**Background**
Restaurants are short of floor staff, and much of a waiter's shift goes on walking between kitchen and tables. We sell equipment to restaurants through dealers, who install it and look after it. They ask for a humanoid waiter robot that carries dishes in its arms, announces them and returns to the kitchen. Guests should enjoy looking at it.

**Goals**
- Carry 10 kg of dishes in front, and 3 kg of light things at the back.
- Offer a flat area of at least 350 x 190 mm for dishes, 750 to 950 mm above the floor. Its front edge reaches at least 200 mm beyond the base, over guests' feet.
- Travel at 0.7 m/s or more. Stop within 0.5 m on a level floor, dry or wet.
- Run 8 hours on a charge, at 24 V and 50 W on average.
- Slow down for people, and stop at a touch.
- The dish carrier lifts off for washing without tools, yet a guest's hand on its edge can't tip it off.
- Batteries and drive units can be changed on site with the body left on.

**Constraints**
- 200 a year; a mid-priced product, where cost matters but looks sell.
- 1,500 mm tall, about 50 kg empty. It passes a 700 mm gap and turns on the spot within a 1.2 m circle.
- It follows magnetic tape 30 mm wide, read from 20 to 30 mm above the floor, with radio tags at the tables.
- Loaded, it climbs a 1 in 12 ramp and stands on it without power, even wet. It must not tip at a 10 degree tilt.
- Emergency stop to ISO 13850. Staff can still push the robot away with the stop pressed.
- Indoors, with mopped floors and spilt drinks.
- We have a general metal and plastics workshop with welding, machining, forming, printing and painting. Suppliers cast, mould, forge and make circuit boards.

**Design reasoning**

**A load that hangs out in front**

The dishes must reach 200 mm beyond the base, so the robot wants to fall on its face. That governs the layout. I put the tray's front edge 413 mm ahead of the body axis and the bumper's front at about 190. The pieces add up to an estimated 57 kg, or 67 kg (659 N) with 10 kg on the tray. The loaded centre of mass then lies about 4 mm ahead of the axis and 423 mm up.

Moving arms would need motors that hold 17 N m at each shoulder, with their weight high up. Nothing in the brief needs movement, so the arms are fixed.

**Where the wheels stand**

Two driven wheels on the body axis turn the robot on the spot, and four castors hold it upright. I considered driven wheels in the front corners, with castors only behind. At the same 360 mm track, a 150 mm wheel that clears the bumper touches the floor at most 65 mm ahead of the axis. The rear would lift at 659 × (0.065 − 0.004) = 40 N m. A 50 mm castor swivelling at 130 touches at 115 when it trails. Even after the sprung drive wheels take their share, the rear lifts only at 659 × 0.111 − 221 × 0.115 = 48 N m.

Both batteries stand low behind the axle. A lithium pack some 8 kg lighter would bring the mass near 50 kg, but would cost 8 × 9.81 × 0.27 = 21 N m of those 48. I keep lead-acid, at the price of the extra mass.

**Grip against tipping**

Rigid drive wheels would hang in the air over a dip, so each gearmotor rides on a trailing arm with a spring. The spring gives 19.6 N/mm × 10.5 mm = 206 N at 35 mm from the pivot. With the unit's weight that makes 110 N at the tyre.

The pivot is 85 mm ahead of the axle and 52 mm high, so braking lightens the wheel. At a wet friction of 0.3, each tyre keeps 110 × 85 / (85 + 0.3 × 52) = 93 N, and the pair holds 56 N. The ramp pulls with 55 N. A softer spring would slide; a stiffer one takes load off the rear castors.

Climbing takes 55 N plus about 10 N of rolling drag, so 65 × 0.075 / 2 = 2.4 N m per wheel. The gearmotor is rated for 3 and peaks at 6. Its bearings take 600 N, so the wheel sits directly on its shaft. At 100 rpm the robot travels at 0.79 m/s.

**Stopping, and touching people**

Spring-applied brakes give 3.3 N m at each wheel, or 88 N. The rear castors would lift at 48 / 0.423 = 113 N, so a stop doesn't pitch the robot forward. It takes 67 × 0.79² / (2 × 88) = 0.24 m dry, and 0.37 m on 56 N of wet grip.

No bumper of sensible depth absorbs that. Four ultrasonic sensors in the dome and two range sensors in each arm therefore slow the robot to 0.12 m/s for anything within 0.6 m. The bumper slides 14 mm and trips an optical switch after 1.5 mm. From creep speed the brakes need 6 mm dry and 9 mm wet, and 12.5 mm are left. Switch, relay and brake must therefore act within 3.5 / 120 = 0.029 s; if they measure slower, the creep speed must come down. After backing, the front castors can stand turned round and end the stroke at 5 mm, so the robot creeps at 0.05 m/s until they trail again.

**A steel figure inside a plastic one**

A self-supporting shell would be strong enough at the waist. But its back must come off for service, and the arms would put point loads into 3 mm plastic. So a welded mast of four 20 x 1.5 mm square tubes carries the shoulders, arms and head, and the shells carry only themselves and light fittings such as the screen.

The worst case is someone leaning on the tray's front rim. The rear castors lift at 48 / 0.298 = 160 N. With the payload that puts about 50 N m on each elbow, or up to 80 on one if the lean is at the rim's end. That is roughly 80 MPa in the 25 x 1.5 mm arm tube. The mast's foot sees about 100 N m, or some 110 MPa in its 6 mm plate beside the rear screw, and the 4 mm top deck at most 100 / 0.198 × 0.081 = 41 N m behind the mast. That is near 70 MPa if its full width shares the load.

The chassis plate is 8 mm steel. Its outer rails are 36 mm wide and reach 188 mm forward to the castor bridge. The lean puts (659 + 160 − 221) / 2, or about 300 N, on each front castor, and about 420 N on one if it is at the rim's end. Even if that side's rail took all of it, it would see 79 N m, or 206 MPa, under the yield of 235. The castors are rated for 40 kg, or 392 N, so such a lean briefly overloads one.

Nearly all this is laser-cut sheet and sawn tube; the welded frames are powder-coated and the loose plates zinc-plated. At 200 a year it needs jigs but no press tools. Tabs, bends and tapped holes replace machined brackets.

**Skins for 200 robots**

Injection tools for a torso almost a metre tall would never pay back at this volume, and hand-laid glass fibre is slow. I vacuum-form the shells from 3 mm ABS and paint them. This asks for draft, seams near the widest section, and openings routed afterwards. Laps behind the torso and head seams line up the halves.

Small blocks with brass inserts are printed. Sensor seats and caps with curved undersides are sintered from nylon.

**A tray that lifts off but can't tip**

Two stainless bars are trapped between the arms and carry rubber hoses, on which the formed tray rests. With someone leaning on the front rim, the front bar takes about 300 N and sees roughly 80 MPa. Hooked slots in the tray's skirt reach under the bars. A hand on the rim can't tip it off, but raised 3 mm and pulled 20 mm forward it comes away.

**Power and wiring**

Two 12 V, 20 Ah batteries hold 480 Wh; eight hours at 50 W take 400. The stop button's two contacts each open a relay in the drive supply, and one also applies the brakes. A release button feeds the brakes past the controller, so staff can push the robot.

One loom climbs inside the mast, with thin cables on into the arms. Motor leads hang in a slack loop, long enough to lower a drive unit to its plugs.

**Building and repairing it**

The chassis is welded first, then gets castors, floor sensors, bumper, batteries and decks. The dome goes over these, the drive units come up from below, and the mast is bolted on. Front shell, back shell, arms with the bars between them, head, hatch and tray follow.

Batteries slide out through the rear hatch. A drive unit drops out after four screws.

**Check against the brief**

- Load at the back: met, 30 N at a rack's outer edge pulls its two M4 screws with 30 × 140 / 46 = 91 N; one holds about 4,000.
- Payload: met by calculation in bars, arms, mast and chassis. The deck's flex under the mast, and a castor's overload when someone leans on the rim's end, are to be tested, and the front castors must be rated above those 420 N.
- Dish area: met, 404 x 214 mm at 838 mm high. Reach beyond the base: met only as drawn, about 201 mm to the dish area's front edge. Formed parts can scatter by more than that 1 mm, so in point 1 the tray must move a little further than the bumper.
- Height: met, about 1,495 mm. Width: met, about 595 mm. Turning circle: met, about 1.0 m.
- Speed: met on the level, 0.79 m/s; missed down ramps, where it creeps at 0.05 m/s. Stopping: 0.24 m dry and 0.37 m wet, or 0.39 m wet with both loads. That is met if the brakes bite within 0.11 / 0.79 = 0.14 s, which is to be measured.
- Ramp: climbing is met, as both loads take 67 N and the wet tyres, pressed down by driving, grip with 0.6 × 110 × 85 / (85 − 0.3 × 52) = 81 N. Standing wet, facing downhill, has 1 N to spare with 10 kg on the tray. With 3 kg at the back as well the ramp pulls with 57 N, and only the castors' drag makes up the missing 1 N, so this is to be tested. Going down a wet ramp, grip and drag exceed the pull by only about 11 N, so the robot would need 67 × 0.79² / (2 × 11) = 1.9 m to stop from full speed. It feels neither slope nor wet, so the dealer lays a radio tag half a metre beyond each end of every ramp, and between them the robot goes down at 0.05 m/s. With both loads about 9 N are left, which stop it in 70 × 0.05² / (2 × 9) = 10 mm; from 0.12 m/s it would take 56 mm, and the bumper has 12.5. After backing or being pushed on a ramp it has only 3.5 until the front castors trail again, so for those 100 mm the robot goes down at 0.025 m/s and stops in 70 × 0.025² / (2 × 9) = 2.4 mm. This hangs on the castors' drag and on reading the tag, so it is to be tested.
- 10 degree tilt: to be tested. Loaded, the rear castors lift at about 10 degrees forward.
- Mass: missed, about 57 kg.
- Eight hours: to be tested. It uses 17 of 20 Ah, which leaves little for ageing: at 80 % only 16 are left, so the batteries must be replaced before that.
- Tape: met, the sensor is 22 mm above the floor, which leaves 2 mm for wear of the castors' tyres. Reading the tags: to be tested. Slowing for people and stopping at a touch on the bumper: to be tested. A touch on the tray or hands: missed, nothing there feels it.
- Emergency stop: to be assessed against the standard. Pushing: possible, except with a wholly dead battery, which needs the charger plugged in. At the release button's height 48 / 0.915 = 52 N lifts the rear castors, so the gearmotors' drag must be checked against that.
- Washing and on-site changes: met, but the robot must be raised about 130 mm to let a drive unit out. The motor drivers are reached only with body and dome off.
- Spills and mop water: to be tested. Foam gaskets under the torso and gutters beside the hatch are there to keep drips off the control board.
- Announcing, returning to the kitchen, and looks: to be tried with guests; a loudspeaker and a return sensor are fitted.
- Cost: not costed, and to be worked out before release.

Two weak spots remain. About 50 N from behind at the shoulders tips the loaded robot. From rest, loaded, it climbs only a 4 mm square edge, so higher sills need a ramp strip.

The model below still lacks all of this, and all four points must be settled before it is released:

1. Move the front castors and bumper forward, and the tray a little further, so that a push, a lean or a 10 degree tilt leaves a margin. The turning circle allows about 100 mm; the distance, and castors, rails and arms for the greater lean, are to be worked out.
2. Then stiffen the drive springs until wet grip alone holds both loads on the ramp with 10 N to spare, and work out the tipping again. Those 10 N alone then stop the robot on its way down in 70 × 0.05² / (2 × 10) = 9 mm, without the castors' drag.
3. Put a touch-sensitive edge on the hands and the tray's front, which must still lift off and wash.
4. Ask the buyer whether about 57 kg, and 0.05 m/s down ramps, will do.

design.py (build123d, millimetres) builds the pieces and their assembly, and ends with product, the parts list, where each made piece names the folder of its shop programs. Part 1 of 4:

FILE: design.py
"""Humanoid waiter robot: two driven wheels under a dome, a steel mast in formed shells, a tray between fixed arms. It faces -y; its left is +x."""
import math
from functools import cache
from itertools import accumulate, pairwise

from build123d import *


SIDES = (1, -1)
BOTTOM = (Align.CENTER, Align.CENTER, Align.MIN)
TOP = (Align.CENTER, Align.CENTER, Align.MAX)
CLEAR = {3: 3.4, 4: 4.5, 5: 5.5, 6: 6.6, 8: 9, 10: 11}  # clearance holes
DRILL_POINT = 0.5 / math.tan(math.radians(59))  # a 118 degree point, in diameters
PITCH = {3: 0.5, 4: 0.7, 5: 0.8, 6: 1, 8: 1.25, 10: 1.5}
CAP_HEADS = {4: (7, 4, 3), 5: (8.5, 5, 4), 6: (10, 6, 5), 8: (13, 8, 6), 10: (16, 10, 8)}  # ISO 4762: across, high, key
BUTTON_HEADS = {3: (5.7, 1.65, 2), 4: (7.6, 2.2, 2.5), 5: (9.5, 2.75, 3), 6: (10.5, 3.3, 4), 8: (14, 4.4, 5)}  # ISO 7380

WALL, TRIM_WALL, BOND, SEAM_GAP, ARM_SEAM_GAP = 3, 2.4, 0.1, 1.5, 0.18
FILL = 0.2  # on the shells' inner faces, which no tool forms, pieces are set in a jig and bedded in gap-filling adhesive
LAP, LAP_T, TONGUE_SUNK = 12, 6.5, 2  # strips behind the seams reach this far to each side
SHELL_HOLE = 5.5  # for M4, with room for the shells' scatter and their growth with heat
# Dome: z, half width, front, rear, y of the widest line, fullness in front and behind
DOME_ROWS = [
    (0, 253, -184, 299, 50, 4.3, 4.2), (60, 248, -177, 295, 50, 4.3, 4.2), (130, 236, -157, 288, 50, 4, 4.2), (195, 213, -133, 271, 55, 3.4, 4), (236, 188, -116, 246, 75, 3, 3.9),
    (251, 170, -110, 226, 105, 2.8, 3.8), (254, 158, -107, 213, 120, 2.7, 3.8), (262, 156, -105, 211, 120, 2.7, 3.8), (270, 154, -103, 209, 120, 2.7, 3.8), (271, 146, -96, 201, 120, 2.7, 3.8)]
SKIRT_Z, PLINTH_Z = 22, DOME_ROWS[-1][0]
MAST_OPENING = (128, 146, 12)  # in the plinth, under the torso
HATCH_W, HATCH_Y, HATCH_GAP, SILL_Z, FINGER_NOTCH = 168, 66, 0.6, 29, 20  # behind the torso, over the batteries and the control board
HATCH_SCREW_X, HATCH_SCREW_Z = 25, 52
GUTTER_Y, GUTTER_L, GUTTER_W, GUTTER_H, GUTTER_WALL, GUTTER_FLANGE, SPOUT_L = 124, 134, 12, 7, 2.4, 14, 44  # under the hatch's side gaps
GASKET_T, GASKET_W, GASKET_HALF, GASKET_Y, GASKET_CORNERS = 5, 9, (85, 94), (-92, 91), (21, 33)  # under the torso's rim
BUMPER_Z, BUMPER_HALF, BUMPER_SLOPE, BUMPER_CORNER, BUMPER_AHEAD = 64, 216, 62, 12, 4.5  # the band's top, its half width there, its ends' slope, its corners, how far it stands before the trim
SKIRT_TRIM_Z, SKIRT_TRIM_Y = SILL_Z, -102
BUMPER_WALL, BUMPER_GAP, BUMPER_STROKE = 5, 2.5, 14  # the band is parted from the trim and slides back into a notch in the dome
BUMPER_DEPTH = BUMPER_WALL - BOND - TRIM_WALL
SONAR_D, SONAR_LENGTH, SONAR_Z, SONAR_SUNK, SONAR_RING_D, SONAR_RING_T, SONAR_HOLE = 26, 22, 214, 5, 38, 1.5, 32
SONAR_X = (162, 60, -60, -162)
# Torso: z, half width, front, back, radius of the front corners, share of the top's slope
TORSO_ROWS = [
    (240, 87, -86, 88, 20, 0), (300, 93, -92, 88, 20, 0), (380, 112, -106, 88, 24, 0), (500, 139, -123, 88, 26, 0), (620, 165, -137, 88, 26, 0), (760, 188, -147, 88, 26, 0), (900, 210, -150, 88, 24, 0),
    (970, 218, -149, 88, 22, 0), (1040, 218, -146, 88, 20, 0.3), (1110, 218, -142, 88, 20, 0.7), (1155, 217, -139, 88, 20, 1), (1180, 215, -135, 80, 20, 1), (1196, 211, -129, 66, 20, 1),
    (1204, 168, -118, 52, 20, 1), (1209, 100, -102, 40, 20, 1), (1210, 60, -80, 28, 16, 1)]
SEAM_Y, BACK_Y, TORSO_Z = 44, TORSO_ROWS[0][3], PLINTH_Z + 0.7 * GASKET_T
TOP_SLOPE, SIDE_DRAFT, FRONT_CROWN, BACK_CORNER = 17, 3.5, 2.5, 26
RECESS_Z, RECESS_HALF, RECESS_BACK, RECESS_CORNER, RECESS_BLEND, RECESS_RIM, RECESS_DRAFT = 1188, 135, 36, 30, 4, 5, 2  # round the neck
FLANK_LAP_L, SHOULDER_LAP_Z, LAP_PLANE = 780, 1105, Plane(origin=(150, SEAM_Y, 670), x_dir=(1, 0, 6), z_dir=(6, 0, -1))
SEAM_BLOCK_Z, SEAM_BLOCK_T, SEAM_BLOCK_FOOT, SEAM_SCREW_INSET = (560, 800, 1130), 24, 28, 40  # the back is screwed to these along its edges
DISC_Z, DISC_D, DISC_RING_D, DISC_T, DISC_SUNK = 1058, 72, 88, 3, 4
DISC_FLANGE, DISC_DEPTH, DISC_BORE, DISC_SCREW_R, DISC_THREAD, CHEST_HOLE = 96, 22, 64, 38, 8, DISC_RING_D + 0.4
SPOT_D, SPOT_Z, SPOT_LENGTH = 18, 1154, 32
# Flank strip: its outline on the left front corner, and the way that it faces
STRIP_OUTLINE = [(172, -146, 930), (203, -138, 956), (211, -80, 958), (152, -46, 585), (96, -31, 333), (92, -83, 342), (65, -103, 376), (113, -133, 615)]
STRIP_PLANE = Plane(origin=(150, -128, 640), x_dir=(0.18, -0.09, 1), z_dir=(1, -1, -0.27))
# Head: y, half width, low, high, share of the face's outline against an ellipse
HEAD_ROWS = [
    (-72, 106, 1240, 1477, 1), (-71, 121, 1228, 1490, 1), (-63, 125, 1226, 1493, 1), (-50, 127, 1224, 1495, 1), (-37, 125, 1226, 1493, 1), (-10, 121, 1228, 1490, 1),
    (35, 110, 1232, 1479, 0.85), (74, 87, 1260, 1452, 0.4), (96, 59, 1295, 1415, 0), (101, 45, 1310, 1400, 0), (102, 34, 1321, 1389, 0)]
FACE_OUTLINE = [(-0.25, 0), (0.25, 0), (0.55, 0), (0.67, 0.01), (0.75, 0.09), (0.93, 0.28), (1.03, 0.53), (0.93, 0.77), (0.62, 0.94), (0.22, 1.005), (-0.22, 1.005)]
FACE_Y, NAPE_Y, HEAD_SEAM_Y = HEAD_ROWS[0][0], HEAD_ROWS[-1][0], HEAD_ROWS[3][0]
HEAD_LAP_Z = 1275
EYE_D, EYE_X, EYE_Z, EYE_CROWN, INLAY_T = 66, 66, 1352, 4, 2
SMILE_R, SMILE_Z, SMILE_W = 53, 1363, 7
COLLAR_D, COLLAR_Z = 84, 1223
# Arm: y and z of its inner edge, of its outer edge, and its depth outward and inward of the seam
ARM_X, SHOULDER_Y, SHOULDER_Z, HAND_Z = 255, -10, 1080, 823
ARM_ROWS = [
    (-16, 1151, -4, 1151, 5, 5), (-36, 1149, 16, 1149, 20, 19), (-54, 1130, 34, 1130, 34, 30), (-60, 1095, 40, 1095, 39, 33), (-59, 1040, 39, 1040, 38, 31), (-56, 970, 36, 970, 36, 29),
    (-54, 915, 34, 900, 35, 28), (-55, 893, 34, 840, 35, 27), (-59, 885, 30, 795, 35, 26), (-69, 884, -24, 786, 36, 26), (-115, 885, -105, 774, 38, 26), (-190, 889, -190, 757, 41, 26),
    (-280, 894, -280, 752, 42, 26), (-350, 890, -350, 756, 41, 26), (-398, 873, -398, 773, 33, 22), (-417, 849, -417, 797, 19, 14), (-419, 830, -419, 816, 5, 5)]
RING_X, RING_OVAL, RING_BEAD, RING_FLOOR, RING_HUB, RING_HUB_H = 216, (148, 174), 7, 3, 79.6, 20.5
ARM_HUB_HOLE, ARM_ACCESS_HOLE = 80, 68
CAP_OVAL, CAP_Z = (88, 116), 1076
CAP_SPIGOT_X, MAGNET_D, MAGNET_T = 26, 12, 3  # under the cap
HAND_CAP_Y, HAND_CAP_H, CAP_WALL, CAP_GAP = -370, 62, 1.8, 0.15
HAND_TIP_Y = ARM_ROWS[-1][0] - CAP_GAP - CAP_WALL
RANGER_D, RANGER_L, RANGER_SLEEVE, ARM_COVER_END = 12, 22, (16, 14), -415  # a range sensor looks ahead out of each hand, through a window of the cap's red
FLOOR_RANGER_AT, FLOOR_RANGER_PROUD = (-9, -300), 0.5  # one under each forearm looks down and across, at the space between the bumper and the hands
ARM_CABLE_X, ARM_CABLE_HOLE, CABLE_NOTCH_R, CABLE_NOTCH_W = 22, 10, 28, 8  # their cable's way through the upper rib and the shoulder
TRAY_W, TRAY_L, TRAY_Y, TRAY_Z, TRAY_H = 450, 260, -283, 797, 53
TRAY_RIM, TRAY_WELL, TRAY_CORNER, TRAY_DRAFT, MAT_T = 14, 13, 16, 3, 1.5
TRAY_SLOT, TRAY_PLAY, TRAY_LIFT, TRAY_PULL = 20, 1, 3, 20  # hooked slots in its skirt, behind the forearms
SHELF_Z, SHELF_W, SHELF_L, SHELF_H, SHELF_T = (433, 622), (220, 280), 140, 33, 2.5
SHELF_TAB, SHELF_SCREW_Z = (84, 58), 46

# Chassis
CHASSIS_Z, CHASSIS_T, CHASSIS_CORNER, CHASSIS_WINDOW, CHASSIS_WINDOW_Y = 22, 8, 110, (44, 70, 8), 111
# Its left edge: round the notch for the floor sensors, the tongue under the front pillar, the drive module's bay and the outer rail
CHASSIS_EDGE = [(60, -54), (60, -82), (90, -82), (90, -33), (8, -33), (8, 32), (104, 32), (104, 40), (158, 40), (158, 78), (202, 78), (202, -128), (215, -128), (238, -80), (238, 286)]
FLOOR_Z = CHASSIS_Z + CHASSIS_T
PLATE_T, PLATE_BEND = 4, 4  # decks and brackets
# The castors stand as far out in the dome's corners as they can swivel; turned round, the front ones leave the bumper room to trip. To tip it takes 87 N m sideways when empty, and 55 N m forward with 10 kg on the tray.
# So loaded, its centre of mass lies 110 behind the front tread: the rear castors stay down to 113 N of braking, and the brakes give 88 N; from rest it climbs a square edge of 4 mm
CASTORS = [(s * x, y, s * turn) for x, y, turn in ((150, -130, 18), (170, 228, -35)) for s in SIDES]  # x, y, turn of the plate
CASTOR_WELL, CASTOR_SPAN, CASTOR_BRACKET_W = 86, 88, 54
BRIDGE_HALF, BRIDGE_Y, BRIDGE_W, BRIDGE_APRON, BRIDGE_UPSTAND, BRIDGE_GROMMET_Y = 210, -96, 28, (280, 50), (340, 22), -118  # over both front castors
GUSSET_X, GUSSET_NOSE, GUSSET_CHIN, GUSSET_FOOT, GUSSET_HEEL, GUSSET_TONGUE = 82, -126, (-104, 52), (-80, -36), 8, (8, 5)
PILLARS = [(70, -58), (-70, -58), (97, 140), (-97, 140)]
PILLAR_D, PILLAR_THREAD, DECK_SPACER_WALL = 16, 20, 3
MIDDLE_Z, MIDDLE_HALF, MIDDLE_Y = 170, 120, (-76, 156)
DECK_Z, DECK_HALF, DECK_Y = 212, 120, (-72, 196)
MOTOR_GROMMET, DECK_GROMMET, GROMMET_HOLE = (25, -56), (100, 96), 20
BATTERY, BATTERY_X, BATTERY_Y, TERMINAL, TERMINAL_AT, TERMINAL_SUNK = (77, 181, 167), 38.5, 155, (12, 9), (27, 79), 14
PAD, PAD_GAP, PAD_Z, CLAMP_PAD_W, DECK_PAD, DECK_PAD_Y = (30, 16, 10), 7.5, 45, 76, (60, 30, 20), 100  # foam takes up the cases' 2 mm of scatter and their swelling
CLIP_T, CLIP_W, CLIP_LEG, CLIP_Y, CLAMP_W, CLAMP_LIP, CLAMP_SCREW_X, BATTERY_STOP = 2, 30, 24, 100, 80, 30, 25, (140, 24)
FUSE_HOLDER, FUSE_Z, FUSE_HOLES, BOOT_D, BOOT_H = (20, 36, 20), 130, 46, 18, 16
DOME_BLOCK_X, DOME_BLOCK_Y, DOME_BLOCK_L, DOME_BLOCK_H, DOME_SCREW_X, DOME_SCREW_STEP = 218, 50, 130, 26, 227, 50
TRACK_SENSOR, TRACK_Y, TAG_READER, TAG_Y, SENSOR_EAR = (84, 20, 30), -153, (70, 56, 24), -108, 14
SENSOR_PLATE_W, SENSOR_PLATE_T, SENSOR_PLATE_Y, SENSOR_PLATE_SCREWS = 112, 5, (-162, -35), [(x, -43) for x in (48, 0, -48)]
SENSOR_Z = FLOOR_Z + SENSOR_PLATE_T
DRIVER, DRIVER_X, DRIVER_Y, DRIVER_HOLES = (96, 58, 26), 56, 7, 88
BREAKER, BREAKER_X, BREAKER_Y, BREAKER_HOLES, BREAKER_STUDS = (32, 20, 18), 190, 150, 42, 16

# Drive module: wheel, gearmotor, trailing arm and spring on one plate, which comes out downward after four screws
WHEEL_D, WHEEL_W, TRACK, TYRE_T = 150, 36, 360, 10
AXLE_Y, AXLE_Z, PIVOT_Y, PIVOT_Z, SWING = 0, WHEEL_D / 2, -85, 52, (-5, 6.5)  # degrees of droop and bump
DRIVE_PLATE = [(14, -49), (84, -49), (84, -85), (222, -85), (222, -65), (158, -65), (158, 72), (190, 72), (190, 102), (140, 102), (110, 56), (14, 56)]
MODULE_SCREWS, DRIVE_PLATE_Z = [(212, -75), (178, 90), (90, 44), (30, -41)], CHASSIS_Z - PLATE_T
CHEEK_X, CHEEK_GAP, WEB_Z, WEB_Y, PIVOT_EYE = 128, 40, 35, (-89, -33), 11
MOTOR_X = CHEEK_X + CHEEK_GAP / 2
FLANGE_W, FLANGE_T, BOLT_CIRCLE, PILOT_D = 60, 8, 70, 40
MOTOR_D, MOTOR_L, MOTOR_SEAMS, MOTOR_LEAD, BRAKE_LEAD, OUTLET_H = 57, 138, (50, 108), 96, 124, 4
SHAFT_D, SHAFT_L, SHAFT_SHOULDER, SHAFT_SHOULDER_L, SHAFT_THREAD, HUB_L, WHEEL_WASHER_T = 14, 35, 17, 5, 16, 32, 3
HUB_X = MOTOR_X + SHAFT_SHOULDER_L
KEYWAY, KEY_SUNK, KEY_X = 4.98, 3, 168  # DIN 6885: 5 P9
BUSH_D, BUSH_L, BUSH_FLANGE, BUSH_FLANGE_T, PIN_D = 12, 8, 16, 2, 8
BRACKET_GAP, BRACKET_W, BRACKET_TOE, BRACKET_HEEL, BRACKET_HOLES = 53, 47, 12, 18, (26, 31)
PIN_HEAD, PIN_HEAD_T, PIN_GROOVE, PIN_CLIP_T, PIN_CLIP_SLOT, PIN_TAIL = 12, 3, 7, 0.9, 0.95, 4  # DIN 6799, 7
PIN_GRIP = BRACKET_GAP + 2 * PLATE_T + 0.8
SPRING_Y, SPRING_Z, SPRING_FITTED = -50, WEB_Z + PLATE_T, 64
SPRING_WIRE, SPRING_D, SPRING_COILS, SPRING_FREE = 3.6, 28, 6, 74.5  # 19.6 N/mm: 110 N at the tyre, with the unit's weight; more would come off the castors
POST_D, POST_NECK, POST_NECK_L, POST_HEAD, POST_HEAD_T, POST_THREAD, TOMMY_HOLE, BUMP_T = 19, 10, 23, 30, 8, 20, 4, 5
POST_Z = CHASSIS_Z + PLATE_T

# Mast and arm skeleton
UPRIGHT, UPRIGHT_WALL, UPRIGHT_X, UPRIGHT_Y = 20, 1.5, 40, (-42, 52)
FOOT_Z, FOOT_T, FOOT = DECK_Z + PLATE_T, 6, (122, 138, 8)
MAST_Y = sum(UPRIGHT_Y) / 2
FOOT_SCREWS = [(46, MAST_Y), (-46, MAST_Y), (0, MAST_Y - 54), (0, MAST_Y + 54)]
BEAM, BEAM_WALL, BEAM_SLOT, BEAM_SLOT_X, SHOULDER_PLATE_D, SHOULDER_PLATE_T = 30, 2, 36, 214, 66, 8
RAIL_Z = SHOULDER_Z - BEAM / 2 - UPRIGHT
FRAME_T, FRAME_W, FRAME_TAB, FRAME_SCREW_X, FRAME_SCREW_Z, FRAME_FRONT_Y, FRAME_WINDOW = 4, 118, (80, 33), 22, 23, -72, (48, 36, 8)
FRAME_Z = (*(z + SHELF_SCREW_Z - FRAME_SCREW_Z for z in SHELF_Z), 940)
BLOCK_W, BLOCK_H = 70, 30
ARM_TUBE, ARM_TUBE_WALL, ARM_TUBE_END = 25, 1.5, -366
ARM_FLANGE, ARM_FLANGE_T, ARM_BOLTS, DOWEL_D = 60, 5, 40, 6
ARM_FLANGE_X = ARM_X - ARM_TUBE / 2 - ARM_FLANGE_T
BEAM_HALF = ARM_FLANGE_X - SHOULDER_PLATE_T
RIB_T, UPPER_RIB_Z, FOREARM_RIB_Y = 12, 985, -260
BAR_D, BAR_WALL, BAR_HOLE_D, BAR_Y, BUFFER_D, BUFFER_BORE, BUFFER_L, BUFFER_X = 16, 1.5, 16.5, (-345, -215), 22, 15, 140, 115
BAR_HALF = ARM_X + ARM_TUBE / 2 - ARM_TUBE_WALL - 0.3  # if the arms stand 1 closer, they spring apart with 20 N
SEAL_D, SEAL_BORE = 28, 15  # rubber rings close the arm covers round the bars
NECK_D, NECK_Z, NECK_TOP, NECK_SCREW_R, NECK_HOLE = 32, SHOULDER_Z + BEAM / 2, 1237, 10, 34
SLEEVE_D, SLEEVE_WALL, SLEEVE_HOLE = 17.2, 2.9, 17.5  # 3/8 inch pipe
NECK_PIN_D, NECK_PIN_L, NECK_PIN_X, NECK_PIN_SUNK, NECK_PIN_HOLE = 3, 10, 12.5, 6, 3.3  # ISO 8752
HEAD_BRACKET_T, HEAD_BRACKET_W, HEAD_BRIDGE_Z, FACE_BLOCK_T, FACE_SCREW_Z, NAPE_SCREW = 4, 50, 1338, 14, (1275, 1310), (14, 1360)

# Back panel
SCREEN_Z, SCREEN_BEZEL, SCREEN_BODY, SCREEN_HOLES = 1055, (222, 152, 7), (196, 126, 16), (208, 138)
STOP_AT, SWITCH_AT, RELEASE_AT, BUTTON_HOLE = (0, 915), (90, 915), (-90, 915), 22.3
SPEAKER_Z, SPEAKER_W, SPEAKER_HOLES, GRILLE_HOLE, GRILLE_STEP = 790, 66, 53, 4, 9
SOCKET_Z, SOCKET_HOLE = 345, 16.2

# Boards
BOARD, BOARD_T, BOARD_Y, BOARD_HOLES, STANDOFF_L = (160, 100), 1.6, 140, (150, 90), 8
BOARD_Z = FOOT_Z + STANDOFF_L
SOCKETS = {
    "battery": (-44, 42), "tag": (-58, -43), "charger": (-42, -43), "light": (-29, -43), "return": (-18, -43), "stop": (-6, -42), "screen": (9, -43), "speaker": (23, -43), "switch": (35, -43),
    "left bumper": (46, -43), "right bumper": (19, -34), "left hand": (38, -34), "right hand": (28, -34), "release": (-57, 40),
    "track": (58, -43), "left power": (73, -28), "right power": (-73, -28), "left brake": (60, -31), "right brake": (-60, -31), "left signals": (73, -10), "right signals": (-73, -10),
    "sonar 1": (73, 28), "sonar 2": (73, 11), "sonar 3": (-73, 11), "sonar 4": (-73, 28)}
LOOM_Y, LOOM_R, LOOM_OUTER_R = 22, 4.2, 6.7  # where the cables climb inside the mast, as a bundle
CLINCH = {4: (5.4, 7.9, 2), 6: (8.7, 11, 4)}  # self-clinching nuts: shank, across, high

# Swivel castor
CASTOR_D = 50  # wheel diameter
CASTOR_W = 20  # tread width
CASTOR_H = 70  # total height, floor to plate top
CASTOR_PL = 60  # plate length
CASTOR_PW = 50  # plate width
CASTOR_PT = 2  # plate thickness
CASTOR_HX = 48  # bolt holes apart, along the plate's length
CASTOR_HY = 38  # bolt holes apart, along its width
CASTOR_HOLE = 6.2  # bolt hole
CASTOR_OFF = 15  # axle behind the swivel axis
CASTOR_HUB = 25  # hub length, between the fork's legs
CASTOR_AXLE = 6  # axle bolt
CASTOR_T = 2  # fork sheet thickness
CASTOR_RACE = 40  # diameter of the swivel bearing
CASTOR_RH = 8  # height of the swivel bearing

# Bumper slide
CARRIER_HALF, CARRIER_Y, CARRIER_Z, SHOE_W, SHOE_Y, SLIDE_PLAY = 116, -158, 54, 22, (-164, -100), 0.4
GUIDE_X, GUIDE_Y, GUIDE_D, GUIDE_L, GUIDE_FLANGE, GUIDE_FLANGE_T = 66, -136, 10, CASTOR_H - CARRIER_Z, 18, 3
RETURN_WIRE, RETURN_D, RETURN_COILS, RETURN_FREE, RETURN_FITTED, RETURN_Z = 0.7, 8, 14, 40, GUSSET_NOSE - CARRIER_Y, 62  # 0.45 N/mm each: both give 7 N at rest, 8.5 N at the trip, 20 N at the stop
FORK_X, FORK_Y, FORK_BASE, FORK_BODY, FORK_SLOT, FORK_HOLES, FORK_LEAD_HOLE = 106, -138, (27, 7, 3), (13, 7, 13), (5, 9), 20, 8  # slotted optical switches
FLAG_T, BUMPER_TRIP = 2, 1.5  # after this much of the stroke a flag cuts the beam, and it stays in it to the stop

# Emergency stop
STOP_D = 22  # threaded body in the hole
STOP_COLLAR = 29.5  # collar diameter
STOP_COLLAR_H = 11  # collar height
STOP_HEAD = 40  # mushroom head diameter
STOP_HEAD_H = 19  # head height
STOP_RISE = 39  # head's top above the panel, without a key
STOP_TRAVEL = 5  # travel to the latch
STOP_KEY_D = 0  # lock barrel in the head, 0 for twist release
STOP_PANEL = 2  # panel thickness that it is drawn for
STOP_MAX_PANEL = 5  # thickest panel
STOP_NUT = 29  # fixing ring diameter
STOP_NUT_H = 6  # fixing ring height
STOP_DEEP = 47  # depth behind the panel's front, without solder tabs
STOP_BLOCK_W = 10  # width of one contact block
STOP_BLOCK_L = 38  # length of the contact blocks
STOP_BLOCKS = 2  # contact blocks side by side
STOP_SCREW = 5.5  # head of a terminal screw, turned from behind (0: solder tabs)
STOP_TERM_W = 0  # solder tab's width (0: screw terminals)
STOP_TERM_T = 0  # solder tab's thickness
STOP_TERM_L = 0  # solder tab's length

# Brake release button
PUSH_BARREL = 22  # barrel thread, major diameter
PUSH_HEAD = 25  # head diameter
PUSH_HEAD_H = 2.2  # head height
PUSH_BUTTON = 17  # button diameter
PUSH_BUTTON_H = 2.8  # button height
PUSH_RAISE = 0.3  # how far the button stands above the head
PUSH_TRAVEL = 3  # button travel
PUSH_THREAD_L = 16  # threaded length behind the panel's front
PUSH_DEPTH = 30  # depth behind the panel's front, without the tabs
PUSH_TABS = (11, 7)  # tabs apart
PUSH_TAB_L = 7  # tab length

# Parallel key, DIN 6885 A
KEY_B = 5  # width
KEY_H = 5  # height
KEY_L = 20  # length over the round ends
KEY_CHAMFER = 0.3  # chamfer of the long edges


# Sculpted bodies
def smooth(rows):
    """Rows along a fair curve: the corners between the given rows are cut twice."""
    for _ in range(2):
        rows = [rows[0], *(tuple(u + (v - u) * t for u, v in zip(a, b)) for a, b in pairwise(rows) for t in (0.25, 0.75)), rows[-1]]
    return rows


def oval(count, upper, lower):
    """Points round a unit superellipse, from its lowest one; 2 is an ellipse, 5 nearly square."""
    for k in range(count):
        u, v = math.sin(2 * math.pi * k / count), -math.cos(2 * math.pi * k / count)
        n = upper if v > 0 else lower
        r = (abs(u) ** n + abs(v) ** n) ** (-1 / n)
        yield u * r, v * r


def heading(before, here, after):
    a, b = here - before, after - here
    return a.normalized() * b.length + b.normalized() * a.length if a.length and b.length else a + b


def skin(rings, depth):
    """The loft through rings of points, sunk by depth along its normals, so that two of them leave an even wall."""
    count, half, last, sections = len(rings[0]), len(rings[0]) // 2, len(rings) - 1, []
    marks = [0, *accumulate(sum((ring[k + 1] - ring[k]).length for ring in rings) for k in range(half))]
    marks = [m / marks[-1] for m in marks]
    for i, ring in enumerate(rings):
        below, above = rings[max(i - 1, 0)], rings[min(i + 1, last)]
        shifts = [heading(below[k], p, above[k]).cross(heading(ring[k - 1], p, ring[(k + 1) % count])).normalized() * depth for k, p in enumerate(ring)]
        if i in (0, last):  # the ends stay flat
            axis = (ring[count // 3] - ring[0]).cross(ring[2 * count // 3] - ring[0]).normalized()
            shifts = [s + axis * ((-depth if i else depth) - s.dot(axis)) for s in shifts]
        points, edges = [p + s for p, s in zip(ring, shifts)], []
        for side, at in ((points[:half + 1], marks), ([*points[half:], points[0]], [1 - m for m in marks[::-1]])):
            ends = [Vector((side[b] - side[a]).X / (at[b] - at[a]), 0, 0) for a, b in ((0, 1), (-2, -1))]
            edges.append(Edge.make_spline(side, ends, parameters=at, scale=False))
        sections.append(Wire(edges))
    return Solid.make_loft(sections)


@cache
def dome_body(depth=0, ahead=0):
    """ahead: how much further its front stands out."""
    return skin([[Vector(half * u, mid + v * (rear - mid if v > 0 else mid - front + ahead), z) for u, v in oval(48, n_rear, n_front)] for z, half, front, rear, mid, n_front, n_rear in smooth(DOME_ROWS)], depth)


def torso_ring(z, half, front, back, corner, lean):
    """A crowned front, round corners, sides that widen toward the seam, and a flat back."""
    draft, crown, seam = math.radians(SIDE_DRAFT), math.radians(FRONT_CROWN), min(SEAM_Y, back - 22)
    y = front + corner + (half - corner) * math.tan(crown / 2)
    x = half - (seam - y) * math.tan(draft) - corner / math.cos(draft)
    edge = [(x + corner * math.sin(a), y - corner * math.cos(a)) for a in (crown + (math.pi / 2 - draft - crown) * k / 5 for k in range(6))]
    rear = [(half - BACK_CORNER * (1 - math.cos(a)), seam + (back - seam) * math.sin(a)) for a in (k * math.pi / 10 for k in range(6))]
    chest = [(edge[0][0] * t, front + (edge[0][1] - front) * t * t) for t in (0.3, 0.58, 0.8, 0.93)]
    flank = [(edge[-1][0] + (half - edge[-1][0]) * t, edge[-1][1] + (seam - edge[-1][1]) * t) for t in (0.07, 0.22, 0.48, 0.72, 0.89)]
    flat = [(rear[-1][0] * t, back) for t in (0.92, 0.78, 0.58, 0.3)]
    left = [*chest, *edge, *flank, *rear, *flat]
    return [Vector(x, y, z + lean * y * math.tan(math.radians(TOP_SLOPE))) for x, y in [(0, front), *left, (0, back), *((-x, y) for x, y in left[::-1])]]


@cache
def torso_body(depth=0):
    return skin([torso_ring(*row) for row in smooth(TORSO_ROWS)], depth)


def neck_recess(depth=0):
    """The room that is sunk into the torso's sloping top, grown by depth; it opens forward with draft."""
    half, back, lean = RECESS_HALF + depth, RECESS_BACK - SHOULDER_Y + depth, math.radians(RECESS_DRAFT)
    with BuildPart(mode=Mode.PRIVATE) as room:
        with BuildSketch(Plane((0, SHOULDER_Y, RECESS_Z), x_dir=(1, 0, 0), z_dir=(0, -math.sin(lean), math.cos(lean))).offset(-depth)) as plan:
            with Locations((0, back)):
                Trapezoid(2 * half + 2 * 150 * math.tan(lean), 150, 90 - RECESS_DRAFT, align=(Align.CENTER, Align.MAX))
            fillet(plan.vertices().group_by(Axis.Y)[-1], RECESS_CORNER + depth)
        extrude(amount=60)
        fillet(room.faces().sort_by(Axis.Z)[0].edges().sort_by(Axis.Y)[1:], RECESS_BLEND + depth)
    return room.part


@cache
def chest_body(depth=0):
    with BuildPart(mode=Mode.PRIVATE) as body:
        add(torso_body(depth))
        add(neck_recess(depth), mode=Mode.SUBTRACT)
        outside = [edge for side in body.faces().sort_by(SortBy.AREA)[-2:] for edge in side.edges()]
        fillet([edge for edge in body.edges(Select.NEW) if edge in outside], RECESS_RIM - depth)
    return body.part


@cache
def head_body(depth=0):
    half = [(u + (x - u) * t, v + (z - v) * t) for (u, v), (x, z) in pairwise(FACE_OUTLINE) for t in (0.25, 0.75)][1:-1]
    egg = [(0, 0), *half, (0, FACE_OUTLINE[-1][1]), *((-u, v) for u, v in half[::-1])]
    ellipse = [(u / math.hypot(u, 2 * v - 1), 0.5 + (v - 0.5) / math.hypot(u, 2 * v - 1)) for u, v in egg]
    return skin([[Vector(-(a + (u - a) * share) * wide, y, low + (b + (v - b) * share) * (high - low)) for (u, v), (a, b) in zip(egg, ellipse)] for y, wide, low, high, share in smooth(HEAD_ROWS)], depth)


@cache
def arm_body(depth=0):
    """The left arm, with its seam on x = 0."""
    return skin([[Vector(u * (outer if u > 0 else inner), (y0 + y1 + v * (y0 - y1)) / 2, (z0 + z1 + v * (z0 - z1)) / 2) for u, v in oval(24, 2.3, 2.3)] for y0, z0, y1, z1, outer, inner in smooth(ARM_ROWS)], depth)


def seat(body, start, way):
    """The plane that touches a body where a line from start meets it; its z points out."""
    point, normal = body.find_intersection_points(Axis(start, way))[0]
    return Plane(point, x_dir=Vector(0, 0, 1).cross(normal), z_dir=normal)


@cache
def sonar_seats():
    """Places on the dome's shoulder; each looks out level, the way that the dome faces there."""
    faces = [seat(dome_body(), (x, -400, SONAR_Z), (0, 1, 0)) for x in SONAR_X]
    return [Plane(face.origin, x_dir=face.x_dir, z_dir=(face.z_dir.X, face.z_dir.Y, 0)) for face in faces]


@cache
def floor_ranger_seat(side=1):
    """Under the forearm, on its inner cover, with the arm's seam on x = 0."""
    face = seat(arm_body(), (*FLOOR_RANGER_AT, 0), (0, 0, 1))
    return Plane((side * face.origin.X, face.origin.Y, face.origin.Z), z_dir=(side * face.z_dir.X, face.z_dir.Y, face.z_dir.Z))


@cache
def chest_seat(z):
    return seat(torso_body(), (0.001, -400, z), (0, 1, 0))


@cache
def hatch_seat():
    return seat(dome_body(), (0.001, 400, HATCH_SCREW_Z), (0, -1, 0))


def facing_back(y, x=0, z=0):
    """A plane on the robot's back: its z points to the rear, its y up."""
    return Plane((x, y, z), x_dir=(-1, 0, 0), z_dir=(0, 1, 0))


def ring_of(radius, count, start=0):
    return [(radius * math.cos(a), radius * math.sin(a)) for a in (math.radians(start + 360 * k / count) for k in range(count))]


def grid(wide, long):
    return [(u * wide / 2, v * long / 2) for u in SIDES for v in SIDES]


def bent_section(points, thickness, radius):
    """The section of a bent sheet, from the corners of its middle line."""
    corners = [Vector(p) for p in points]
    runs = [(b - a).normalized() for a, b in pairwise(corners)]
    aside = [Vector(0, 0, thickness / 2).cross(run) for run in runs]
    with BuildSketch(mode=Mode.PRIVATE) as section:
        with BuildLine():
            for s in SIDES:
                here = corners[0] + aside[0] * s
                for k, corner in enumerate(corners[1:-1]):
                    reach = (radius + thickness / 2) * math.tan(math.radians(runs[k].get_angle(runs[k + 1])) / 2)
                    start, end = corner - runs[k] * reach + aside[k] * s, corner + runs[k + 1] * reach + aside[k + 1] * s
                    Line(here, start)
                    TangentArc(start, end, tangent=runs[k])
                    here = end
                Line(here, corners[-1] + aside[-1] * s)
            for k in (0, -1):
                Line(corners[k] - aside[k], corners[k] + aside[k])
        make_face()
    return section.sketch


def turned(profile, chamfers=()):
    """A solid of revolution about z from its (radius, z) outline; chamfers: (number of the corner, size)."""
    with BuildPart(mode=Mode.PRIVATE) as piece:
        with BuildSketch(Plane.XZ) as outline:
            Polygon(*profile, align=None)
            for corner, size in chamfers:
                chamfer(outline.vertices().sort_by_distance((*profile[corner], 0))[0], size)
        revolve(axis=Axis.Z)
    return piece.part


def mirrored(shape, about=Plane.YZ):
    with BuildPart() as piece:
        add(shape)
        mirror(about=about, mode=Mode.REPLACE)
    return piece.part


# Base shells
HATCH_OPENING_W, HATCH_OPENING_Y, HATCH_SHOULDER_Z = HATCH_W + 2 * HATCH_GAP, HATCH_Y - MAST_OPENING[2] - 1, 205
HATCH_SCREWS = [(s * HATCH_SCREW_X, 0) for s in SIDES]


def bumper_outline(gap=0):
    """The band as seen from the front, carried on to the floor and grown by gap."""
    slope, high = math.radians(BUMPER_SLOPE), BUMPER_Z + gap
    with BuildSketch(mode=Mode.PRIVATE) as outline:
        Trapezoid(2 * (BUMPER_HALF + BUMPER_Z / math.tan(slope) + gap / math.sin(slope)), high, BUMPER_SLOPE, align=(Align.CENTER, Align.MIN))
        fillet(outline.vertices().group_by(Axis.Y)[-1], BUMPER_CORNER + gap)
    return outline.sketch


def make_dome():
    with BuildPart() as dome:
        add(dome_body())
        add(dome_body(WALL), mode=Mode.SUBTRACT)
        split(bisect_by=Plane.XY.offset(SKIRT_Z))
        with BuildSketch(Plane((0, MAST_Y, PLINTH_Z))):
            RectangleRounded(*MAST_OPENING)
        extrude(amount=2 * WALL, both=True, mode=Mode.SUBTRACT)
        with BuildSketch(Plane((0, HATCH_OPENING_Y, HATCH_SHOULDER_Z))):  # the hatch's opening begins under the torso
            RectangleRounded(HATCH_OPENING_W, 300, MAST_OPENING[2], align=(Align.CENTER, Align.MIN))
        extrude(amount=100, mode=Mode.SUBTRACT)
        with BuildSketch(facing_back(220, z=SILL_Z)):  # and ends at the sill, with a finger notch on each side
            Rectangle(HATCH_OPENING_W, 300, align=(Align.CENTER, Align.MIN))
            with Locations((0, FINGER_NOTCH / 2)):
                SlotCenterToCenter(HATCH_OPENING_W, FINGER_NOTCH)
        extrude(amount=100, mode=Mode.SUBTRACT)
        with Locations(*sonar_seats()):
            Cylinder(SONAR_HOLE / 2, 1.5 * SONAR_HOLE, mode=Mode.SUBTRACT)
        extrude(Plane.XZ * bumper_outline(BUMPER_GAP), amount=300, dir=(0, -1, 0), mode=Mode.SUBTRACT)
    return dome.part


def make_hatch():
    """Slides in from behind on two gutters, until its front edge lies under the torso; two screws hold it to the battery clamp."""
    with BuildPart() as hatch:
        add(dome_body())
        add(dome_body(WALL), mode=Mode.SUBTRACT)
        with Locations((0, HATCH_Y, SILL_Z + HATCH_GAP)):
            Box(HATCH_W, 300, 300, align=(Align.CENTER, Align.MIN, Align.MIN), mode=Mode.INTERSECT)
        with Locations(hatch_seat()), Locations(*HATCH_SCREWS):
            Cylinder(SHELL_HOLE / 2, 4 * WALL, mode=Mode.SUBTRACT)
    return hatch.part


def make_gutter():
    """Bonded under the plinth, along the hatch's gap: its inner wall carries the hatch, and its spout leads spills out past the decks."""
    t, half = GUTTER_WALL, GUTTER_W / 2
    with BuildPart() as gutter:
        with BuildSketch():
            with Locations((-half - t, 0)):
                RectangleRounded(t + GUTTER_W + GUTTER_FLANGE, GUTTER_L, 3, align=(Align.MIN, Align.CENTER))
            Rectangle(SPOUT_L, GUTTER_W + 2 * t, align=(Align.MIN, Align.CENTER))
        extrude(amount=-GUTTER_H)
        with BuildSketch():
            RectangleRounded(GUTTER_W, GUTTER_L - 2 * t, 2)
            Rectangle(SPOUT_L, GUTTER_W, align=(Align.MIN, Align.CENTER))
        extrude(amount=t - GUTTER_H, mode=Mode.SUBTRACT)
        Box(GUTTER_W, GUTTER_L, FILL, align=(Align.MAX, Align.CENTER, Align.MAX), mode=Mode.SUBTRACT)  # room for the hatch's scatter
    return gutter.part


def gasket(keep):
    """The part of a foam ring that lies before or behind the hatch's front edge."""
    (front, rear), (narrow, wide) = GASKET_Y, GASKET_HALF
    with BuildPart() as foam:
        with BuildSketch() as ring:
            Polygon((-narrow, front), (narrow, front), (wide, rear), (-wide, rear), align=None)
            fillet(ring.vertices().group_by(Axis.Y)[0], GASKET_CORNERS[0])
            fillet(ring.vertices().group_by(Axis.Y)[-1], GASKET_CORNERS[1])
            add(offset(ring.sketch, -GASKET_W, mode=Mode.PRIVATE), mode=Mode.SUBTRACT)
            split(bisect_by=facing_back(HATCH_Y), keep=keep)
        extrude(amount=GASKET_T)
    return foam.part


def make_foot_gasket():
    return gasket(Keep.BOTTOM)


def make_hatch_gasket():
    return gasket(Keep.TOP)


@cache
def sonar_seat(k):
    """A level sleeve for a sensor, with a ring that lies on the dome."""
    here, back, bore, sleeve = sonar_seats()[k].location.inverse(), -SONAR_SUNK - SONAR_LENGTH, SONAR_D + 0.3, SONAR_HOLE - 0.4
    with BuildPart(mode=Mode.PRIVATE) as holder:
        add(tube(SONAR_RING_D, bore, 50, -25))
        add(here * dome_body(-BOND), mode=Mode.SUBTRACT)
        add(tube(sleeve, bore, 50, -25))
        add(here * dome_body(-BOND - SONAR_RING_T), mode=Mode.INTERSECT)
        add(tube(sleeve, bore, SONAR_LENGTH, back))
        add(tube(sleeve, SONAR_D - 6, -2, back))
    return holder.part


def make_left_corner_sonar_seat():
    return sonar_seat(0)


def make_left_front_sonar_seat():
    return sonar_seat(1)


def make_right_front_sonar_seat():
    return mirrored(sonar_seat(1))


def make_right_corner_sonar_seat():
    return mirrored(sonar_seat(0))


def make_bumper():
    """A band across the front and round both corners; it touches only its carrier."""
    with BuildPart() as bumper:
        extrude(Plane.XZ * bumper_outline(), amount=300, dir=(0, -1, 0))
        split(bisect_by=Plane.XY.offset(SKIRT_Z))
        add(dome_body(BUMPER_DEPTH - BUMPER_WALL, BUMPER_AHEAD), mode=Mode.INTERSECT)
        add(dome_body(BUMPER_DEPTH, BUMPER_AHEAD), mode=Mode.SUBTRACT)
    return bumper.part


def make_skirt_trim():
    """Carries the band on round the skirt."""
    with BuildPart() as trim:
        with Locations((0, SKIRT_TRIM_Y, SKIRT_Z)):
            Box(600, 500, SKIRT_TRIM_Z - SKIRT_Z, align=(Align.CENTER, Align.MIN, Align.MIN))
        add(dome_body(-BOND - TRIM_WALL), mode=Mode.INTERSECT)
        add(dome_body(-BOND), mode=Mode.SUBTRACT)
    return trim.part


def make_bumper_carrier():
    """The band is bonded to its bar in a jig. Two slotted shoes hang under the castor bridge; pushed at a corner, it swings about the far guide and trips the near switch."""
    (toe, heel), to_rear = SHOE_Y, (Align.CENTER, Align.MIN)
    slot = GUIDE_D + BUMPER_STROKE + 1
    with BuildPart() as carrier:
        with BuildSketch(Plane.XY.offset(CARRIER_Z)):
            with Locations((0, CARRIER_Y)):
                RectangleRounded(2 * CARRIER_HALF, 40, 4, align=(Align.CENTER, Align.MAX))
            with Locations(*both_sides(FORK_X, CARRIER_Y)):  # flags
                Rectangle(FLAG_T, FORK_Y - BUMPER_TRIP - CARRIER_Y, align=to_rear)
        extrude(amount=BUMPER_Z - CARRIER_Z)
        add(dome_body(BUMPER_DEPTH + BOND, BUMPER_AHEAD), mode=Mode.INTERSECT)
        with BuildSketch(Plane.XY.offset(CARRIER_Z)):
            with Locations(*both_sides(GUIDE_X, toe)):
                RectangleRounded(SHOE_W, heel - toe, 3, align=to_rear)
            with Locations(*both_sides(GUSSET_X, toe)):  # the springs' housings, which end the stroke on the gussets
                RectangleRounded(RETURN_D + 8, GUSSET_NOSE - BUMPER_STROKE - toe, 2, align=to_rear)
        extrude(amount=GUIDE_L - SLIDE_PLAY)
        with BuildSketch(Plane.XY.offset(CARRIER_Z)):
            with Locations(*both_sides(GUIDE_X, GUIDE_Y + (GUIDE_D - slot) / 2)):
                SlotOverall(slot, GUIDE_D + 2 * SLIDE_PLAY, rotation=90)
        extrude(amount=GUIDE_L, mode=Mode.SUBTRACT)
        with Locations(*[facing_back(CARRIER_Y, s * GUSSET_X, RETURN_Z) for s in SIDES]):
            Cylinder(RETURN_D / 2 + 0.5, RETURN_FITTED, align=BOTTOM, mode=Mode.SUBTRACT)
    return carrier.part


def make_bumper_guide():
    """Screwed up against the castor bridge; the carrier slides on its flange."""
    bore, t = CLEAR[5] / 2, GUIDE_FLANGE_T
    return turned([(bore, -t), (GUIDE_FLANGE / 2, -t), (GUIDE_FLANGE / 2, 0), (GUIDE_D / 2, 0), (GUIDE_D / 2, GUIDE_L), (bore, GUIDE_L)], [(4, 0.3)])


def make_bumper_spring():
    return tube(RETURN_D, RETURN_D - 2 * RETURN_WIRE, RETURN_FITTED)


DOME_SCREWS = [(DOME_SCREW_X, k * DOME_SCREW_STEP) for k in (-1, 0, 1)]


def make_dome_block():
    """Bonded inside the skirt; it stands on the chassis plate and takes three inserts."""
    with BuildPart() as block:
        with Locations((DOME_BLOCK_X, 0, FLOOR_Z)):
            Box(50, DOME_BLOCK_L, DOME_BLOCK_H, align=(Align.MIN, Align.CENTER, Align.MIN))
        add(Pos(0, -DOME_BLOCK_Y, 0) * dome_body(WALL + FILL), mode=Mode.INTERSECT)
        with Locations(*[(x, y, FLOOR_Z) for x, y in DOME_SCREWS]):
            Cylinder(3, DOME_BLOCK_H, align=BOTTOM, mode=Mode.SUBTRACT)
    return block.part


# Torso
def make_torso_front():
    with BuildPart() as shell:
        add(chest_body())
        add(chest_body(WALL), mode=Mode.SUBTRACT)
        with Locations((0, SEAM_Y - SEAM_GAP / 2, TORSO_Z)):
            Box(600, 300, 1100, align=(Align.CENTER, Align.MAX, Align.MIN), mode=Mode.INTERSECT)
        with Locations(*[facing_back(SHOULDER_Y - BEAM_SLOT / 2, s * BEAM_SLOT_X, SHOULDER_Z) for s in SIDES]):  # slots for the shoulder beam, under the rings
            add(turned([(0, -DRILL_POINT * BEAM_SLOT), (BEAM_SLOT / 2, 0), (BEAM_SLOT / 2, 120), (0, 120)]), mode=Mode.SUBTRACT)
        with Locations(facing_back(chest_seat(DISC_Z).origin.Y, z=DISC_Z)):
            Cylinder(CHEST_HOLE / 2, 30, mode=Mode.SUBTRACT)
        with Locations(chest_seat(SPOT_Z)):
            Cylinder(SPOT_D / 2, 6 * WALL, mode=Mode.SUBTRACT)
        with Locations((0, SHOULDER_Y, RECESS_Z)):
            Cylinder(NECK_HOLE / 2, 4 * WALL, mode=Mode.SUBTRACT)
    return shell.part


GRILLE = [(0, 0), *ring_of(GRILLE_STEP, 6), *ring_of(2 * GRILLE_STEP, 12)]
BACK_SCREWS = [(s * FRAME_SCREW_X, z + FRAME_SCREW_Z) for z in FRAME_Z for s in SIDES]
SCREEN_SCREWS = [(x, SCREEN_Z + z) for x, z in grid(*SCREEN_HOLES)]
SPEAKER_SCREWS = [(x, SPEAKER_Z + z) for x, z in grid(SPEAKER_HOLES, SPEAKER_HOLES)]
SCREEN_OPENING = (SCREEN_BODY[0] + 1, SCREEN_BODY[1] + 1, 8)
SEAM_BLOCK_Y, SEAM_INSERT_Y = SEAM_Y - LAP - 2 - SEAM_BLOCK_FOOT / 2, BACK_Y - WALL - BOND


@cache
def seam_seats():
    """Planes on the inside of both flanks, ahead of the laps: x points out, y to the rear."""
    faces = [seat(torso_body(WALL), (s * 400, SEAM_BLOCK_Y, z), (-s, 0, 0)) for s in SIDES for z in SEAM_BLOCK_Z]
    return [Plane(face.origin, x_dir=(face.z_dir.X, 0, face.z_dir.Z), z_dir=(-face.z_dir.Z, 0, face.z_dir.X)) for face in faces]


def seam_screws():
    return [(p.X, p.Z) for p in (plane.origin - plane.x_dir * SEAM_SCREW_INSET for plane in seam_seats())]


def back_holes():
    return {
        SHELL_HOLE: BACK_SCREWS + seam_screws(), CLEAR[4]: SCREEN_SCREWS, CLEAR[3]: SPEAKER_SCREWS, GRILLE_HOLE: [(x, SPEAKER_Z + z) for x, z in GRILLE],
        BUTTON_HOLE: [STOP_AT, SWITCH_AT, RELEASE_AT], SOCKET_HOLE: [(0, SOCKET_Z)]}


def make_torso_back():
    """It comes off for service, with the screen and the switches."""
    rim = SEAM_Y + SEAM_GAP / 2
    with BuildPart() as shell:
        add(torso_body())
        add(torso_body(WALL), mode=Mode.SUBTRACT)
        with BuildSketch(Plane.YZ):  # the rim is drawn as two flats that part by 0.1 and is trimmed as one
            Polygon((rim, TORSO_Z), (2 * BACK_Y, TORSO_Z), (2 * BACK_Y, NECK_TOP), (rim + BOND, NECK_TOP), (rim, FRAME_Z[2]), align=None)
        extrude(amount=300, both=True, mode=Mode.INTERSECT)
        with BuildSketch(Plane.XZ.offset(-BACK_Y)):
            with Locations((0, SCREEN_Z)):
                RectangleRounded(*SCREEN_OPENING)
            for d, places in back_holes().items():
                with Locations(*places):
                    Circle(d / 2)
        extrude(amount=2 * WALL, both=True, mode=Mode.SUBTRACT)
    return shell.part


@cache
def make_left_flank_lap():
    """Bonded inside the front shell's rim; the back shell slides over its free half."""
    here = LAP_PLANE.location.inverse()
    with BuildPart() as lap:
        Box(FLANK_LAP_L, 2 * LAP, 120)
        add(here * torso_body(WALL + FILL), mode=Mode.INTERSECT)
        add(here * torso_body(WALL + FILL + TRIM_WALL), mode=Mode.SUBTRACT)
    return lap.part


def make_right_flank_lap():
    return mirrored(make_left_flank_lap(), Plane.XZ)


@cache
def make_left_shoulder_lap():
    """Carries the lap on over the shoulder to the middle; its tongue is sunk, since the top still rises behind the seam."""
    with BuildPart() as lap:
        with Locations((FILL, SEAM_Y, SHOULDER_LAP_Z)):
            Box(300, LAP, 200, align=(Align.MIN, Align.MAX, Align.MIN))
        add(torso_body(WALL + FILL), mode=Mode.INTERSECT)
        with BuildPart():
            with Locations((FILL, SEAM_Y, SHOULDER_LAP_Z)):
                Box(300, LAP, 200, align=(Align.MIN, Align.MIN, Align.MIN))
            add(torso_body(WALL + FILL + TONGUE_SUNK), mode=Mode.INTERSECT)
        add(torso_body(WALL + FILL + LAP_T), mode=Mode.SUBTRACT)
        add(neck_recess(WALL + 2), mode=Mode.SUBTRACT)
    return lap.part


def make_right_shoulder_lap():
    return mirrored(make_left_shoulder_lap())

def make_seam_block():
    """Bonded to the front shell's flank; it reaches past the lap to the back shell, and an insert takes the screw."""
    foot, reach, x = SEAM_BLOCK_FOOT / 2, SEAM_INSERT_Y - SEAM_BLOCK_Y, -SEAM_SCREW_INSET
    rise, clear = foot * math.tan(math.radians(SIDE_DRAFT)), -FILL - LAP_T
    with BuildPart() as block:
        with BuildSketch():
            Polygon((-BOND - rise, -foot), (rise - BOND, foot), (clear, foot), (clear, foot + LAP), (x + 8, reach), (x - 8, reach), (x - 8, reach - 16), (-14, -foot), align=None)
        extrude(amount=SEAM_BLOCK_T / 2, both=True)
        with Locations(facing_back(reach, x)):
            Cylinder(2.5, 11, align=TOP, mode=Mode.SUBTRACT)
    return block.part


BLOCK_Z = [z + FRAME_T - FRAME_SCREW_Z for z in (FRAME_Z[0], FRAME_Z[2])]


def shell_block(z):
    """Bonded inside the front shell; two inserts take screws from the mast."""
    with BuildPart() as block:
        with BuildSketch(Plane.XZ.offset(-FRAME_FRONT_Y)):
            with Locations((0, z)):
                RectangleRounded(BLOCK_W, BLOCK_H, 5)
                RectangleRounded(2 * FRAME_SCREW_X - 20, BLOCK_H - 10, 3, mode=Mode.SUBTRACT)
        extrude(amount=100)
        add(torso_body(WALL + FILL), mode=Mode.INTERSECT)
        with Locations(*[facing_back(FRAME_FRONT_Y, s * FRAME_SCREW_X, z) for s in SIDES]):
            Cylinder(3, 13, align=TOP, mode=Mode.SUBTRACT)
    return block.part


def make_belly_block():
    return shell_block(BLOCK_Z[0])


def make_chest_block():
    return shell_block(BLOCK_Z[1])


def strip_body(depth):
    return STRIP_PLANE.location.inverse() * torso_body(depth)


STRIP_CORNERS = [tuple(round(v) for v in tuple(STRIP_PLANE.to_local_coords(Vector(p)))[:2]) for p in STRIP_OUTLINE]


def strip_outline():
    with BuildSketch(mode=Mode.PRIVATE) as outline:
        with BuildLine():
            Polyline(*STRIP_CORNERS[:3])
            ThreePointArc(*STRIP_CORNERS[2:5])
            Polyline(*STRIP_CORNERS[4:7])
            ThreePointArc(*STRIP_CORNERS[6:], STRIP_CORNERS[0])
        make_face()
    return outline.sketch


@cache
def make_left_strip():
    with BuildPart() as strip:
        extrude(strip_outline(), amount=90, both=True)
        add(strip_body(-BOND - TRIM_WALL), mode=Mode.INTERSECT)
        add(strip_body(-BOND), mode=Mode.SUBTRACT)
    return strip.part


def make_right_strip():
    return mirrored(make_left_strip(), Plane.XZ)


DISC_SCREWS = ring_of(DISC_SCREW_R, 3, 90)
DISC_RING_PROFILE = [
    (DISC_RING_D / 2, 0), (DISC_RING_D / 2 - 2, 0), (DISC_D / 2 + 1, -DISC_SUNK - 2), (DISC_D / 2, -DISC_SUNK - 2), (DISC_D / 2, -DISC_SUNK - DISC_T), (DISC_BORE / 2, -DISC_SUNK - DISC_T),
    (DISC_BORE / 2, -DISC_DEPTH), (DISC_FLANGE / 2, -DISC_DEPTH), (DISC_FLANGE / 2, -WALL - 0.8), (DISC_RING_D / 2, -WALL - 0.8)]


def make_chest_ring():
    """The light guide round the chest disc; the light board is screwed to its back."""
    with BuildPart() as ring:
        add(turned(DISC_RING_PROFILE))
        with Locations(*[(x, y, -DISC_DEPTH) for x, y in DISC_SCREWS]):
            Cylinder(1.5, DISC_THREAD, align=BOTTOM, mode=Mode.SUBTRACT)
    return ring.part


def make_chest_disc():
    with BuildPart() as disc:
        Cylinder(DISC_D / 2 - 0.2, DISC_T, align=BOTTOM)
    return disc.part


def shelf(wide):
    """A shallow rack on the back; its root wall rises to take two screws."""
    t, inset = SHELF_T, 2 * SHELF_T + 0.5
    with BuildPart() as pan:
        extrude(Plane.XZ.offset(-inset) * bent_section([(t / 2 - wide / 2, SHELF_H), (t / 2 - wide / 2, t / 2), (wide / 2 - t / 2, t / 2), (wide / 2 - t / 2, SHELF_H)], t, t), amount=SHELF_L - 2 * inset, dir=(0, 1, 0))
        extrude(Plane.YZ * bent_section([(t / 2, SHELF_H), (t / 2, t / 2), (SHELF_L - t / 2, t / 2), (SHELF_L - t / 2, SHELF_H)], t, t), amount=wide / 2 - inset, both=True)
        fillet([edge for edge in pan.edges().group_by(Axis.Z)[-1] if edge.length < 2 * t], 5)
        with BuildSketch(Plane.XZ) as tab:
            with Locations((0, SHELF_H)):
                Rectangle(SHELF_TAB[0], SHELF_TAB[1] - SHELF_H, align=(Align.CENTER, Align.MIN))
            fillet(tab.vertices().group_by(Axis.Y)[-1], 8)
            with Locations(*[(s * FRAME_SCREW_X, SHELF_SCREW_Z) for s in SIDES]):
                Circle(CLEAR[4] / 2, mode=Mode.SUBTRACT)
        extrude(amount=-t)
    return pan.part


def make_lower_rack():
    return shelf(SHELF_W[0])


def make_upper_rack():
    return shelf(SHELF_W[1])


# Head
def make_face_shell():
    with BuildPart() as shell:
        add(head_body())
        add(head_body(WALL), mode=Mode.SUBTRACT)
        split(bisect_by=facing_back(HEAD_SEAM_Y - SEAM_GAP / 2), keep=Keep.BOTTOM)
    return shell.part


NAPE_SCREWS = [(s * NAPE_SCREW[0], NAPE_SCREW[1]) for s in SIDES]


def make_rear_head_shell():
    with BuildPart() as shell:
        add(head_body())
        add(head_body(WALL), mode=Mode.SUBTRACT)
        split(bisect_by=facing_back(HEAD_SEAM_Y + SEAM_GAP / 2))
        with Locations((0, SHOULDER_Y + NECK_HOLE / 2, NECK_TOP)):  # slot for the neck post, over the collar
            Box(NECK_HOLE, 80, 30, align=(Align.CENTER, Align.MAX, Align.MAX), mode=Mode.SUBTRACT)
        with Locations(*[facing_back(NAPE_Y, x, z) for x, z in NAPE_SCREWS]):
            Cylinder(CLEAR[4] / 2, 4 * WALL, mode=Mode.SUBTRACT)
    return shell.part


def make_head_lap():
    """Bonded inside the face's rim; it centres the rear shell and backs the seam."""
    with BuildPart() as lap:
        with Locations((0, HEAD_SEAM_Y, HEAD_LAP_Z)):
            Box(300, 2 * LAP - 4, 300, align=BOTTOM)
        add(head_body(WALL + FILL), mode=Mode.INTERSECT)
        add(head_body(WALL + FILL + TRIM_WALL), mode=Mode.SUBTRACT)
    return lap.part


EYE_R = (EYE_D ** 2 / 4 + EYE_CROWN ** 2) / (2 * EYE_CROWN)


def make_eye():
    with BuildPart() as eye:
        with BuildSketch(Plane.XZ):
            with BuildLine():
                Polyline((0, INLAY_T + EYE_CROWN), (0, 0), (EYE_D / 2, 0), (EYE_D / 2, INLAY_T))
                RadiusArc((0, INLAY_T + EYE_CROWN), (EYE_D / 2, INLAY_T), EYE_R)
            make_face()
        revolve(axis=Axis.Z)
    return eye.part


def make_smile():
    with BuildPart() as smile:
        with BuildSketch():
            Circle(SMILE_R + SMILE_W / 2)
            Circle(SMILE_R - SMILE_W / 2, mode=Mode.SUBTRACT)
            split(bisect_by=Plane.XZ.offset(SMILE_Z - EYE_Z))
            with Locations(*[(s * EYE_X, EYE_Z - SMILE_Z) for s in SIDES]):
                Circle(EYE_D / 2 + 0.2, mode=Mode.SUBTRACT)
        extrude(amount=INLAY_T)
    return smile.part


def make_collar():
    """Bonded into the torso's recess, under the head; a sleeve centres it on the neck post."""
    with BuildPart() as collar:
        with Locations((0, SHOULDER_Y, COLLAR_Z)):
            Cylinder(COLLAR_D / 2, 50, align=TOP)
        with BuildSketch(Plane((0, SHOULDER_Y, COLLAR_Z - 2))):
            Circle(COLLAR_D / 2 - 2.5)
            Circle(NECK_D / 2 + 3, mode=Mode.SUBTRACT)
        extrude(amount=-50, mode=Mode.SUBTRACT)
        with Locations((0, SHOULDER_Y, COLLAR_Z)):
            Cylinder(NECK_D / 2 + 0.3, 50, align=TOP, mode=Mode.SUBTRACT)
        add(neck_recess(-BOND), mode=Mode.INTERSECT)
    return collar.part


NECK_SCREWS = ring_of(NECK_SCREW_R, 3, 90)
NECK_L, NECK_THREADS = NECK_TOP - NECK_Z, (24, 12)


def make_neck_post():
    with BuildPart() as post:
        Cylinder(NECK_D / 2, NECK_L, align=BOTTOM)
        chamfer(post.edges().filter_by(GeomType.CIRCLE), 1)
        Cylinder(5, NECK_THREADS[0], align=BOTTOM, mode=Mode.SUBTRACT)
        with Locations((NECK_PIN_X, 0, 0)):  # a pin keeps the head facing forward
            Cylinder(NECK_PIN_D / 2, NECK_PIN_SUNK, align=BOTTOM, mode=Mode.SUBTRACT)
        with Locations(*[(x, y, NECK_L) for x, y in NECK_SCREWS]):
            Cylinder(2.5, NECK_THREADS[1], align=TOP, mode=Mode.SUBTRACT)
    return post.part


RISER_Y = FACE_Y + WALL + FACE_BLOCK_T
